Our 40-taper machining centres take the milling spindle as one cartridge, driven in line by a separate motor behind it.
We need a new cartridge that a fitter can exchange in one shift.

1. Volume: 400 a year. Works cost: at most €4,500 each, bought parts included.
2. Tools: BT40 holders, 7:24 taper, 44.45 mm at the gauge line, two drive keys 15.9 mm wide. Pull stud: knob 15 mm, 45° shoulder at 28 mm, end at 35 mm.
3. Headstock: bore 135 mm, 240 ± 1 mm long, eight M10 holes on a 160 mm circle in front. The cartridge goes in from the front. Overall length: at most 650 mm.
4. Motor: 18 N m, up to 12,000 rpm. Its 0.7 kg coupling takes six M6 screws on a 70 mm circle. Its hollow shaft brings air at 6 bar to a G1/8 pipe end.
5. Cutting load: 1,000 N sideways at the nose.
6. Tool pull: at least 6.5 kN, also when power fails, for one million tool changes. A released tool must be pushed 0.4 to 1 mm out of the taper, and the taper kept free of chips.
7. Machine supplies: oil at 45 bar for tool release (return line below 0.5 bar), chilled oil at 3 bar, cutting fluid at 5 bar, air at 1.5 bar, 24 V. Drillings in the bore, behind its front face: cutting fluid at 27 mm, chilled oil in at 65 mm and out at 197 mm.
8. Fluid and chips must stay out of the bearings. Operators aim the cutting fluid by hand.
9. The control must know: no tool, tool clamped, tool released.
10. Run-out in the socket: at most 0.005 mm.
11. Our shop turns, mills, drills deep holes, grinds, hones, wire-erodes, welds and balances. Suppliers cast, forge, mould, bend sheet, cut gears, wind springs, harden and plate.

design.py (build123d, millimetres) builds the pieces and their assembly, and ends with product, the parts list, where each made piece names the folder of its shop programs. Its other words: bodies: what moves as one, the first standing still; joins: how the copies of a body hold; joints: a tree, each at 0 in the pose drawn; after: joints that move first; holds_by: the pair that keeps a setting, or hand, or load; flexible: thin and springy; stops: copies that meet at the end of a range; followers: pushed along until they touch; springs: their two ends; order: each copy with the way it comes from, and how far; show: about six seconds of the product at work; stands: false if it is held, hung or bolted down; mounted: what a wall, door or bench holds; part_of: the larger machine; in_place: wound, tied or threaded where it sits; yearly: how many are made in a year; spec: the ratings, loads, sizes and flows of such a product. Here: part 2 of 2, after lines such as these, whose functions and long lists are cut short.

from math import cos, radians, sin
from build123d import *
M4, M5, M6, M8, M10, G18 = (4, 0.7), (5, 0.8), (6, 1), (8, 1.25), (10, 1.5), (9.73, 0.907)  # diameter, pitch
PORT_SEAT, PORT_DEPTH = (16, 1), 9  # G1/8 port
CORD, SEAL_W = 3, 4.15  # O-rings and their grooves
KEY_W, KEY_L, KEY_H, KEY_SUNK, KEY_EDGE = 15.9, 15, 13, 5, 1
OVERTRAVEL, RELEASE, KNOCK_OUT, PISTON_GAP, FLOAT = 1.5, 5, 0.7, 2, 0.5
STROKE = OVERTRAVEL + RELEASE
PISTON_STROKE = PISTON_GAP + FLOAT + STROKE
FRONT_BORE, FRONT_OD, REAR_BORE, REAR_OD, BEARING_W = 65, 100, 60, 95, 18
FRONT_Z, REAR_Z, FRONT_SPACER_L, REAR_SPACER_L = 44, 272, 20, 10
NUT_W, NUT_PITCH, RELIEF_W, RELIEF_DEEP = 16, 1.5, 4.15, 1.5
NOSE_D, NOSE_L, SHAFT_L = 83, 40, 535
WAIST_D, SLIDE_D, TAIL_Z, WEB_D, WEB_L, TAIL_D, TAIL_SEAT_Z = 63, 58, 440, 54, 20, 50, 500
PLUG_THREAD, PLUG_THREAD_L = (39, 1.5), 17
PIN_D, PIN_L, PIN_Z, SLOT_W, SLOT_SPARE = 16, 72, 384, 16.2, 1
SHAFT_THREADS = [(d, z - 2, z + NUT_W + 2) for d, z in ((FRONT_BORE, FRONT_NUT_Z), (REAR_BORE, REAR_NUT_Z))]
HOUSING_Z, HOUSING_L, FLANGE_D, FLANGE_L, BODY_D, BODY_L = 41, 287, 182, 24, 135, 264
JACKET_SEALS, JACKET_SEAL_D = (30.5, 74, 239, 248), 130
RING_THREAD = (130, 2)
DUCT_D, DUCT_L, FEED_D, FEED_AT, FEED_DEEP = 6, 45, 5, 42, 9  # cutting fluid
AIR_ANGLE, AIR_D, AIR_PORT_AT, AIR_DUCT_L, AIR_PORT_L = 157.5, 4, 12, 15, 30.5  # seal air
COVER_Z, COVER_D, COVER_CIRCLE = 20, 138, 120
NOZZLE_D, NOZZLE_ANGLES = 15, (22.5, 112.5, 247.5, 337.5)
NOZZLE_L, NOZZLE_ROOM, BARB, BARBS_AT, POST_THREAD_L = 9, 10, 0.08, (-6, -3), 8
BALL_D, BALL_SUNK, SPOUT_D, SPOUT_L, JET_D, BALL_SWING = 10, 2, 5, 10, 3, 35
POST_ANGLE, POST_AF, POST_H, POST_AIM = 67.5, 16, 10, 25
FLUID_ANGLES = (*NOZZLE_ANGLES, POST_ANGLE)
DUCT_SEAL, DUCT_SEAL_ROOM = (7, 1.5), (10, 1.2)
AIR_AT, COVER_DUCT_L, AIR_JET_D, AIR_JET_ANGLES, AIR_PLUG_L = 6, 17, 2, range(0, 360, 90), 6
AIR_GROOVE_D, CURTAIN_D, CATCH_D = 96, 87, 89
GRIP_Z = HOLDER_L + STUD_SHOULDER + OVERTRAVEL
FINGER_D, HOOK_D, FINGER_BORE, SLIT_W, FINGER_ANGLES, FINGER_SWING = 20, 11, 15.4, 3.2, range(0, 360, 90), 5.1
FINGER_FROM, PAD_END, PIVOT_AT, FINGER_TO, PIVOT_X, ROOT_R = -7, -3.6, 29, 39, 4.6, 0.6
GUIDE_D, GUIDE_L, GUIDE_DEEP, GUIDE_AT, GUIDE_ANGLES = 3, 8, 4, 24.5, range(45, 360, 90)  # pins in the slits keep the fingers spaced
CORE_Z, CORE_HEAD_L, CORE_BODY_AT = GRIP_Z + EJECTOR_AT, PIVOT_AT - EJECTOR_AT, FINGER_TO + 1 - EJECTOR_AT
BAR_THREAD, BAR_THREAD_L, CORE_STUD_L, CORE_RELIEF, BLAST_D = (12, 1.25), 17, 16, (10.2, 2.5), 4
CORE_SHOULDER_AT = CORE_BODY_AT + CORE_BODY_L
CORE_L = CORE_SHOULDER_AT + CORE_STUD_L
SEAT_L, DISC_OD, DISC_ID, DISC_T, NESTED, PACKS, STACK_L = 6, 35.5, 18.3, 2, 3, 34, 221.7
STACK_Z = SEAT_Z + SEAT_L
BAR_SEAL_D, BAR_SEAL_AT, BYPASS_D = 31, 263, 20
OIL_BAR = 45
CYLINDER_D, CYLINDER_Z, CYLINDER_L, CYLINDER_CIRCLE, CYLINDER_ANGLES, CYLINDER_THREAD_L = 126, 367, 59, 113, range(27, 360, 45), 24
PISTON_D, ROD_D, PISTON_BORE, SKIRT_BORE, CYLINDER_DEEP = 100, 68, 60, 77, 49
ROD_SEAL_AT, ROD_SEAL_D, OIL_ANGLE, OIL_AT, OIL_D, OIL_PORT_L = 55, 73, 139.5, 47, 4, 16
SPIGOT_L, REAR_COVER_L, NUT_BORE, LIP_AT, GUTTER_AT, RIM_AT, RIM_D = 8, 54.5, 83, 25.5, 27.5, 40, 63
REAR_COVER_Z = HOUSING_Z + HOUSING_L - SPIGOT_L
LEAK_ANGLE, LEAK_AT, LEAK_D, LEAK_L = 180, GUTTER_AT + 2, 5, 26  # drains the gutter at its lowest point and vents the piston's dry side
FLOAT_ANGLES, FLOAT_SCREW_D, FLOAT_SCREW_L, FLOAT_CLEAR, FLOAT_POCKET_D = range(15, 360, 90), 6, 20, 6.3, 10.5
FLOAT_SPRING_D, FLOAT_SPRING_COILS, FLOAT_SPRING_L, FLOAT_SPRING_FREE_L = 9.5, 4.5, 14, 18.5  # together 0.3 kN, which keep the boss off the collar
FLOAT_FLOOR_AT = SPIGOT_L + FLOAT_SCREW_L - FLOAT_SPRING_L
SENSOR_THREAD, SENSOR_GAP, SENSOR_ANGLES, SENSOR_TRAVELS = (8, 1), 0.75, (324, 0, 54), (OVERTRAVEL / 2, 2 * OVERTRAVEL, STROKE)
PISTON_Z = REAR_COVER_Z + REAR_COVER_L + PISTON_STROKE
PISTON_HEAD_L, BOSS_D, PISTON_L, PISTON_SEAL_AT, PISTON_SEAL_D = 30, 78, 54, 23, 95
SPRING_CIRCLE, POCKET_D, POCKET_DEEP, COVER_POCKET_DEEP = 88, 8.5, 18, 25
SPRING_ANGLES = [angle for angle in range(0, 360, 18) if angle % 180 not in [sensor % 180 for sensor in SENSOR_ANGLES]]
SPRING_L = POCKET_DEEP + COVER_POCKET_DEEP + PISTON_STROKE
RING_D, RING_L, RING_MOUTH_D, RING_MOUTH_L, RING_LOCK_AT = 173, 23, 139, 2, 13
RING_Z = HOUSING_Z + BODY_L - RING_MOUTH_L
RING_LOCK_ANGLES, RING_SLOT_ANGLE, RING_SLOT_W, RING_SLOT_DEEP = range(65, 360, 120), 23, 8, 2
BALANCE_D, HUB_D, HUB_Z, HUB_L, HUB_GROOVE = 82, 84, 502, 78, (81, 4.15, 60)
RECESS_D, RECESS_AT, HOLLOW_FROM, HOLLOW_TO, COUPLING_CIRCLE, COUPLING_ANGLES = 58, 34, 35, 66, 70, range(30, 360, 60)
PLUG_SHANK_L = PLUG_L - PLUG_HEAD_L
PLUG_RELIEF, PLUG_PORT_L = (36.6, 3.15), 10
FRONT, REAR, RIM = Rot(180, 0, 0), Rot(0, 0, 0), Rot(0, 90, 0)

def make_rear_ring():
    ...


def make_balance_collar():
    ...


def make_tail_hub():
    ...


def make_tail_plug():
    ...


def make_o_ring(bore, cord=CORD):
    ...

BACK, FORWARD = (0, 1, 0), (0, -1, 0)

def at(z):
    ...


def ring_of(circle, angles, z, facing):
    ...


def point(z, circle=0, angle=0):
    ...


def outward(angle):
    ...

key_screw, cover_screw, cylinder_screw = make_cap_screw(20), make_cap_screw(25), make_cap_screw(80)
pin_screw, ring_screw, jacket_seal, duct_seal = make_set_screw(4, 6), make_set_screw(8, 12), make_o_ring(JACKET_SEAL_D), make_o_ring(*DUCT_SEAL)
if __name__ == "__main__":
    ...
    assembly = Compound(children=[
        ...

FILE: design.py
        at(CYLINDER_Z + ROD_SEAL_AT) * make_o_ring(ROD_SEAL_D - 2 * CORD),  # Rod seal-1
        *[place * cylinder_screw for place in ring_of(CYLINDER_CIRCLE, CYLINDER_ANGLES, CYLINDER_Z + CYLINDER_L, REAR)],  # Cylinder screw
        at(TAIL_Z) * make_balance_collar(),  # Balance collar-1
        at(HUB_Z) * make_tail_hub(),  # Tail hub-1
        at(HUB_Z + RECESS_AT - PLUG_SHANK_L) * make_tail_plug(),  # Tail plug-1
        *[at(HOUSING_Z + middle) * jacket_seal for middle in JACKET_SEALS],  # Jacket seal
        at(RING_Z) * make_rear_ring(),  # Rear ring-1
        *[place * ring_screw for place in ring_of(RING_THREAD[0] + 24, RING_LOCK_ANGLES, RING_Z + RING_LOCK_AT, RIM)],  # Ring screw
    ])


def copies(name, count):
    return [f"{name}-{k + 1}" for k in range(count)]


def made(folder, material, finish, **more):
    return {"folder": folder, "material": material, "finish": finish, **more}


def thread(male, size, z0, z1):
    return {"male": male, "d": size[0], "pitch": size[1], "from": [0, 0, z0], "to": [0, 0, z1]}


def bearing(name, bore, od, grams):
    return {"bought": f"angular contact bearing {name}, {bore} x {od} x {BEARING_W}, 15 deg, P4, matched DB, light preload", "material": "bearing steel 100Cr6", "finish": "ground steel", "grams": grams}


def lock_nut(d, grams):
    return {"bought": f"precision lock nut M{d} x {NUT_PITCH}, {d + 20} x {NUT_W}, radial screws", "material": "alloy steel 42CrMo4", "finish": "blackened steel",
            "grams": grams, "threads": [thread(False, (d, NUT_PITCH), 0, NUT_W)]}


def o_ring(bore, cord=CORD):
    return {"bought": f"ORING {bore}x{cord}", "material": "rubber FKM", "finish": "black rubber"}


def put(names, way, travel):
    return {"put": names.split(", ") if isinstance(names, str) else names, "from": way, "travel": travel}


def put_radially(name, angles, travel):
    return [put([copy], outward(angle), travel) for copy, angle in zip(copies(name, len(angles)), angles)]


def put_bearings(end, spacer, travel):
    steps = [f"{end} bearing outer ring-1, {end} bearing inner ring-1", f"{end} inner spacer-{spacer}, {end} outer spacer-1",
             f"{end} bearing outer ring-2, {end} bearing inner ring-2", f"{end} inner spacer-{spacer + 1}", f"{end} lock nut-1"]
    return [put(names, BACK, travel) for names in steps]


C45, ALLOY, CASE = "steel C45", "alloy steel 42CrMo4", "case-hardening steel 20MnCr5"
SUNK_NOZZLE = {"bought": "press-in ball coolant nozzle 15 x 9, barbed, jet 3", "material": "stainless steel 303", "finish": "polished stainless steel"}
POST_NOZZLE = {"bought": "screw-in ball coolant nozzle G1/8, hexagon 16, jet 3", "material": "stainless steel 303"}
FINGERS, RETURN_SPRINGS = copies("Gripper finger", 4), copies("Return spring", len(SPRING_ANGLES))

product = {
    "name": "Direct-drive BT40 milling spindle cartridge",
    "yearly": 400,
    "part_of": "machining centre",
    "stands": False,
    "mounted": ["Housing-1"],
    "pieces": {
        "Housing": made("housing", C45, "polished steel", threads=[thread(True, RING_THREAD, BODY_L + RELIEF_W, HOUSING_L)]),
        "Shaft": made("shaft", CASE, "ground steel", threads=[*[thread(True, (d, NUT_PITCH), z0, z1) for d, z0, z1 in SHAFT_THREADS],
                                                              thread(False, PLUG_THREAD, SHAFT_L - PLUG_THREAD_L, SHAFT_L)]),
        "Drive key": made("drive_key", ALLOY, "ground steel"),
        "Air ring": made("air_ring", C45, "nickel"),
        "Front cover": made("front_cover", C45, "nickel"),
        "Front inner spacer": made("front_inner_spacer", ALLOY, "ground steel"),
        "Front outer spacer": made("front_outer_spacer", ALLOY, "ground steel"),
        "Rear inner spacer": made("rear_inner_spacer", ALLOY, "ground steel"),
        "Rear outer spacer": made("rear_outer_spacer", ALLOY, "ground steel"),
        "Drawbar": made("drawbar", ALLOY, "ground steel", threads=[thread(False, BAR_THREAD, 0, BAR_THREAD_L)]),
        "Spring seat": made("spring_seat", ALLOY, "ground steel"),
        "Gripper core": made("gripper_core", ALLOY, "ground steel", threads=[thread(True, BAR_THREAD, CORE_SHOULDER_AT + CORE_RELIEF[1], CORE_L)]),
        "Gripper finger": made("gripper_finger", ALLOY, "ground steel"),
        "Release ring": made("release_ring", ALLOY, "steel"),
        "Cross pin": made("cross_pin", ALLOY, "ground steel"),
        "Rear cover": made("rear_cover", C45, "polished steel"),
        "Return spring": made("return_spring", "spring steel", "spring steel"),
        "Float spring": made("float_spring", "spring steel", "spring steel"),
        "Piston": made("piston", ALLOY, "ground steel"),
        "Cylinder": made("cylinder", C45, "polished steel"),
        "Balance collar": made("balance_collar", C45, "polished steel"),
        "Tail hub": made("tail_hub", ALLOY, "polished steel"),
        "Tail plug": made("tail_plug", C45, "steel", threads=[thread(True, PLUG_THREAD, 0, PLUG_SHANK_L - PLUG_RELIEF[1])]),
        "Rear ring": made("rear_ring", C45, "blackened steel", threads=[thread(False, RING_THREAD, RING_MOUTH_L, RING_L)]),
        "Front bearing outer ring": bearing(7013, FRONT_BORE, FRONT_OD, 195),
        "Front bearing inner ring": bearing(7013, FRONT_BORE, FRONT_OD, 240),
        "Rear bearing outer ring": bearing(7012, REAR_BORE, REAR_OD, 185),
        "Rear bearing inner ring": bearing(7012, REAR_BORE, REAR_OD, 225),
        "Front lock nut": lock_nut(FRONT_BORE, 280),
        "Rear lock nut": lock_nut(REAR_BORE, 260),
        "Disc spring stack": {"bought": "stack of 102 disc springs DIN 2093 A 35.5, 34 packs of 3, 231.2 long unloaded, 8800 N at 220.2", "material": "spring steel 51CrV4",
                              "finish": "phosphated, dark grey", "grams": 1160},
        "Guide pin": {"bought": "slotted spring pin ISO 8752 3 x 8, heavy duty", "material": "spring steel", "finish": "oiled spring steel", "grams": 0.26, "flexible": True},
        "Shim": {"bought": "shim ring DIN 988 12 x 18 x 1", "material": "spring steel", "finish": "steel", "grams": 1},
        "Float screw": {"bought": "shoulder screw 6 x 20, M5, ISO 7379, 12.9", "material": ALLOY, "finish": "blackened steel", "grams": 8, "threads": [thread(True, M5, -2.4, -9.5)]},
        "Drawbar sensor": {"bought": "inductive sensor M8, flush, 1.5 mm, PNP 24 V, plug M8", "material": "brass, nickel plated", "finish": "nickel", "grams": 12,
                           "threads": [thread(True, SENSOR_THREAD, 0, -35)]},
        "Sensor nut": {"bought": "ISO4035 M8x1", "finish": "nickel"},
        "Nozzle seat": {**SUNK_NOZZLE, "grams": 8},
        "Nozzle ball": {**SUNK_NOZZLE, "grams": 4},
        "Nozzle post": {**POST_NOZZLE, "finish": "blackened steel", "grams": 16, "threads": [thread(True, G18, 0, -POST_THREAD_L)]},
        "Post ball": {**POST_NOZZLE, "finish": "polished stainless steel", "grams": 4},
        "Key screw": {"bought": "ISO4762 M6x20", "finish": "blackened steel"},
        "Cover screw": {"bought": "ISO4762 M6x25", "finish": "nickel"},
        "Cylinder screw": {"bought": "ISO4762 M6x80", "finish": "blackened steel"},
        "Air plug": {"bought": "ISO4026 M4x4"},
        "Pin screw": {"bought": "ISO4026 M4x6"},
        # the brass tip, which spares the housing's thread, is one with the screw
        "Ring screw": {"bought": "socket set screw M8 x 12 with brass tip", "material": ALLOY, "finish": "blackened steel", "grams": 4, "threads": [thread(True, M8, 0, -12)]},
        "Jacket seal": o_ring(JACKET_SEAL_D),
        "Duct seal": o_ring(*DUCT_SEAL),
        "Drawbar seal": o_ring(BAR_SEAL_D),
        "Garter ring": {"bought": "garter spring, coil 2, wire 0.4, bore 18 unloaded, 10 N at 20", "material": "stainless spring steel 301", "finish": "stainless steel",
                        "grams": 0.8, "flexible": True},
        "Piston seal": o_ring(PISTON_SEAL_D),
        "Rod seal": o_ring(ROD_SEAL_D - 2 * CORD),
    },
    "bodies": {
        "frame": ["Housing-1"],
        "shaft": ["Shaft-1", "Front lock nut-1", "Rear lock nut-1", "Spring seat-1", "Disc spring stack-1", "Balance collar-1", "Tail hub-1", "Tail plug-1",
                  *[copy for name in ("Drive key", "Key screw", "Front bearing inner ring", "Rear bearing inner ring", "Front inner spacer") for copy in copies(name, 2)],
                  *copies("Rear inner spacer", 3)],
        "drawbar": ["Drawbar-1", "Drawbar seal-1", "Shim-1", "Gripper core-1", "Garter ring-1", "Cross pin-1", "Release ring-1", *copies("Pin screw", 2),
                    *copies("Guide pin", 4)],
        "cylinder": ["Rear cover-1", "Cylinder-1", "Rod seal-1", *copies("Cylinder screw", 8), *RETURN_SPRINGS, *copies("Drawbar sensor", 3), *copies("Sensor nut", 3)],
        "piston": ["Piston-1", "Piston seal-1"],
        **{f"finger {k}": [copy] for k, copy in enumerate(FINGERS, 1)},
        **{f"nozzle {k}": [copy] for k, copy in enumerate([*copies("Nozzle ball", 4), "Post ball-1"], 1)},
    },
    # core, tail plug, air plug, nozzle post, key, pin and float screws are also set in thread lock, which seals too
    "joins": [*[[copy, "Shaft-1", "press"] for end in ("Front", "Rear") for copy in copies(f"{end} bearing inner ring", 2)],
              ["Balance collar-1", "Shaft-1", "press"], ["Tail hub-1", "Shaft-1", "press"],
              *[[copy, "Front cover-1", "press"] for copy in copies("Nozzle seat", 4)],
              *[[copy, "Gripper core-1", "press"] for copy in copies("Guide pin", 4)]],
    "joints": [
        {"name": "spindle", "type": "hinge", "on": "frame", "moves": "shaft", "at": point(FRONT_Z), "axis": BACK},
        {"name": "float", "type": "slide", "on": "frame", "moves": "cylinder", "at": point(REAR_COVER_Z + SPIGOT_L / 2), "axis": BACK, "range": [0, FLOAT],
         "holds_by": "load"},
        {"name": "release", "type": "slide", "on": "cylinder", "moves": "piston", "at": point(PISTON_Z), "axis": FORWARD, "range": [0, PISTON_STROKE],
         "after": {"float": FLOAT}},
        {"name": "drawbar", "type": "slide", "on": "shaft", "moves": "drawbar", "at": point(PIN_Z), "axis": FORWARD, "range": [0, STROKE]},
        # a finger has no pivot pin: it rocks on the rear edge of the core's head
        *[{"name": f"finger {k}", "type": "hinge", "on": "drawbar", "moves": f"finger {k}", "at": point(GRIP_Z + PIVOT_AT, 2 * PIVOT_X, angle),
           "axis": outward(angle - 90), "range": [0, FINGER_SWING]} for k, angle in enumerate(FINGER_ANGLES, 1)],
        *[{"name": f"nozzle {k}", "type": "ball", "on": "frame", "moves": f"nozzle {k}", "at": point(COVER_Z + BALL_SUNK, COVER_CIRCLE, angle), "axis": FORWARD,
           "range": [-BALL_SWING, BALL_SWING], "holds_by": [f"Nozzle seat-{k}", f"Nozzle ball-{k}"]} for k, angle in enumerate(NOZZLE_ANGLES, 1)],
        {"name": "nozzle 5", "type": "hinge", "on": "frame", "moves": "nozzle 5", "at": point(COVER_Z - POST_H + BALL_SUNK, COVER_CIRCLE, POST_ANGLE),
         "axis": outward(POST_ANGLE - 90), "range": [POST_AIM - BALL_SWING, POST_AIM + BALL_SWING], "holds_by": ["Nozzle post-1", "Post ball-1"]},
    ],
    "stops": [{"joint": "float", "at": 0, "between": ["Rear cover-1", "Housing-1"]},
              {"joint": "float", "at": FLOAT, "between": ["Cylinder-1", "Balance collar-1"]},
              {"joint": "release", "at": 0, "between": ["Piston-1", "Cylinder-1"]},
              {"joint": "release", "at": PISTON_STROKE, "between": ["Piston-1", "Rear cover-1"]},
              {"joint": "drawbar", "at": 0, "between": ["Cross pin-1", "Shaft-1"]}],
    "followers": [{"joint": "drawbar", "between": ["Release ring-1", "Piston-1"], "toward": -1},
                  *[{"joint": f"finger {k}", "between": [copy, "Shaft-1"], "toward": 1} for k, copy in enumerate(FINGERS, 1)]],
    "springs": [{"copy": "Disc spring stack-1", "from": ["shaft", point(STACK_Z)], "to": ["drawbar", point(STACK_Z + STACK_L)]},
                *[{"copy": f"Return spring-{k}", "from": ["cylinder", point(PISTON_Z + POCKET_DEEP - SPRING_L, SPRING_CIRCLE, angle)],
                   "to": ["piston", point(PISTON_Z + POCKET_DEEP, SPRING_CIRCLE, angle)]} for k, angle in enumerate(SPRING_ANGLES, 1)],
                *[{"copy": f"Float spring-{k}", "from": ["cylinder", point(REAR_COVER_Z + FLOAT_FLOOR_AT, CYLINDER_CIRCLE, angle)],
                   "to": ["frame", point(REAR_COVER_Z + FLOAT_FLOOR_AT + FLOAT_SPRING_L, CYLINDER_CIRCLE, angle)]} for k, angle in enumerate(FLOAT_ANGLES, 1)]],
    "order": [
        {"put": ["Shaft-1"]},
        put("Air ring-1", BACK, 560),
        *put_bearings("Front", 1, 530),
        put("Housing-1", BACK, 540),
        {"group": "cover", "steps": [{"put": ["Front cover-1"]}, put(copies("Nozzle seat", 4) + copies("Nozzle ball", 4), FORWARD, 20),
                                     put("Nozzle post-1, Post ball-1", FORWARD, 20), *put_radially("Air plug", [AIR_ANGLE], 10), put(copies("Duct seal", 6), BACK, 10)]},
        put("@cover", FORWARD, 60),
        put(copies("Cover screw", 8), FORWARD, 60),
        put("Rear inner spacer-1", BACK, 320),
        *put_bearings("Rear", 2, 320),
        put("Rear cover-1", BACK, 250),
        put(copies("Float spring", 4), BACK, 220),
        put(copies("Float screw", 4), BACK, 230),
        {"group": "drawbar", "steps": [{"put": ["Drawbar-1"]}, {"put": ["Drawbar seal-1"], "in_place": "opened"}, put("Disc spring stack-1", FORWARD, 240),
                                       put("Spring seat-1", FORWARD, 15)]},
        put("@drawbar", BACK, 410),  # a rod in the bar's thread turns it into line and draws the springs together until the pin is in
        put("Release ring-1", BACK, 200),
        *put_radially("Cross pin", [0], 130),
        put(copies("Pin screw", 2), BACK, 190),
        put(RETURN_SPRINGS, BACK, 240),
        {"group": "piston", "steps": [{"put": ["Piston-1"]}, {"put": ["Piston seal-1"], "in_place": "opened"}]},
        put("@piston", BACK, 200),
        {"group": "cylinder", "steps": [{"put": ["Cylinder-1"]}, {"put": ["Rod seal-1"], "in_place": "opened"}]},
        put("@cylinder", BACK, 230),
        put(copies("Cylinder screw", 8), BACK, 260),
        put("Balance collar-1", BACK, 130),
        put("Tail hub-1", BACK, 70),
        put("Tail plug-1", BACK, 70),
        {"group": "gripper", "steps": [{"put": ["Gripper core-1"]}, *put_radially("Guide pin", GUIDE_ANGLES, 20), *put_radially("Gripper finger", FINGER_ANGLES, 20),
                                       {"put": ["Garter ring-1"], "in_place": "opened"}, put("Shim-1", BACK, 25)]},
        put("@gripper", FORWARD, 170),
        put(copies("Drive key", 2), FORWARD, 20),
        put(copies("Key screw", 2), FORWARD, 40),
        {"put": copies("Jacket seal", 4), "in_place": "opened"},
        put("Rear ring-1", BACK, 290),
        *put_radially("Ring screw", RING_LOCK_ANGLES, 30),
        *put_radially("Drawbar sensor", SENSOR_ANGLES, 40),  # like the rear ring, they go on once the cartridge is in the headstock
        *put_radially("Sensor nut", SENSOR_ANGLES, 35),
    ],
    "show": [{"move": {"float": FLOAT, "release": PISTON_STROKE}, "seconds": 1}, {"move": {"float": 0, "release": 0}, "seconds": 1},
             {"move": {"spindle": 1080}, "seconds": 4, "steady": True}],
    "spec": {
        "size": [FLANGE_D, HUB_Z + HUB_L + KEY_H - KEY_SUNK, FLANGE_D],
        "grams": 44400,
        "mates": [["Shaft-1", "BT40 spindle"], ["Housing-1", "PCD 160"], ["Tail plug-1", "G1/8 port"],
                  ["Housing-1", "G1/8 port", point(HOUSING_Z + AIR_PORT_AT, FLANGE_D - 2 * PORT_SEAT[1], AIR_ANGLE), outward(AIR_ANGLE)],
                  ["Cylinder-1", "G1/8 port", point(CYLINDER_Z + OIL_AT, CYLINDER_D - 2 * PORT_SEAT[1], OIL_ANGLE), outward(OIL_ANGLE)],
                  ["Rear cover-1", "G1/8 port", point(REAR_COVER_Z + LEAK_AT, CYLINDER_D - 2 * PORT_SEAT[1], LEAK_ANGLE), outward(LEAK_ANGLE)]],
        "work": [{"drive": "release", "by": "fluid", "out": "drawbar", "travel": STROKE, "newtons": 12500, "rated": 19000}],
        "loads": [{"joint": "spindle", "newton_metres": 18}, {"on": "Shaft-1", "newtons": 1217, "way": [1, 0, 0], "at": point(0, NOSE_D, 270)},
                  {"on": "Release ring-1", "newtons": 17300, "way": FORWARD}, {"on": "Balance collar-1", "newtons": 17300, "way": BACK}, {"in": "Cylinder-1", "bar": OIL_BAR}],
        "flows": [*[{"of": "water", "bar": 5, "in": point(HOUSING_Z + FEED_AT, BODY_D - 10, angle), "bore": JET_D,
                     "out": point(COVER_Z + BALL_SUNK - (POST_H if angle == POST_ANGLE else SPOUT_L - 1), COVER_CIRCLE, angle)} for angle in FLUID_ANGLES],
                  {"of": "oil", "bar": OIL_BAR, "in": point(CYLINDER_Z + OIL_AT, CYLINDER_D - 10, OIL_ANGLE), "out": point(CYLINDER_Z + OIL_AT, PISTON_D - 10), "bore": OIL_D},
                  {"of": "air", "bar": 1.5, "in": point(HOUSING_Z + AIR_PORT_AT, FLANGE_D - 10, AIR_ANGLE), "out": point(COVER_Z + AIR_AT, CURTAIN_D - 2, 0), "bore": AIR_JET_D},
                  {"of": "air", "bar": 6, "in": point(HUB_Z + RECESS_AT), "out": point(CORE_Z + 1), "bore": BLAST_D}],
    },
}
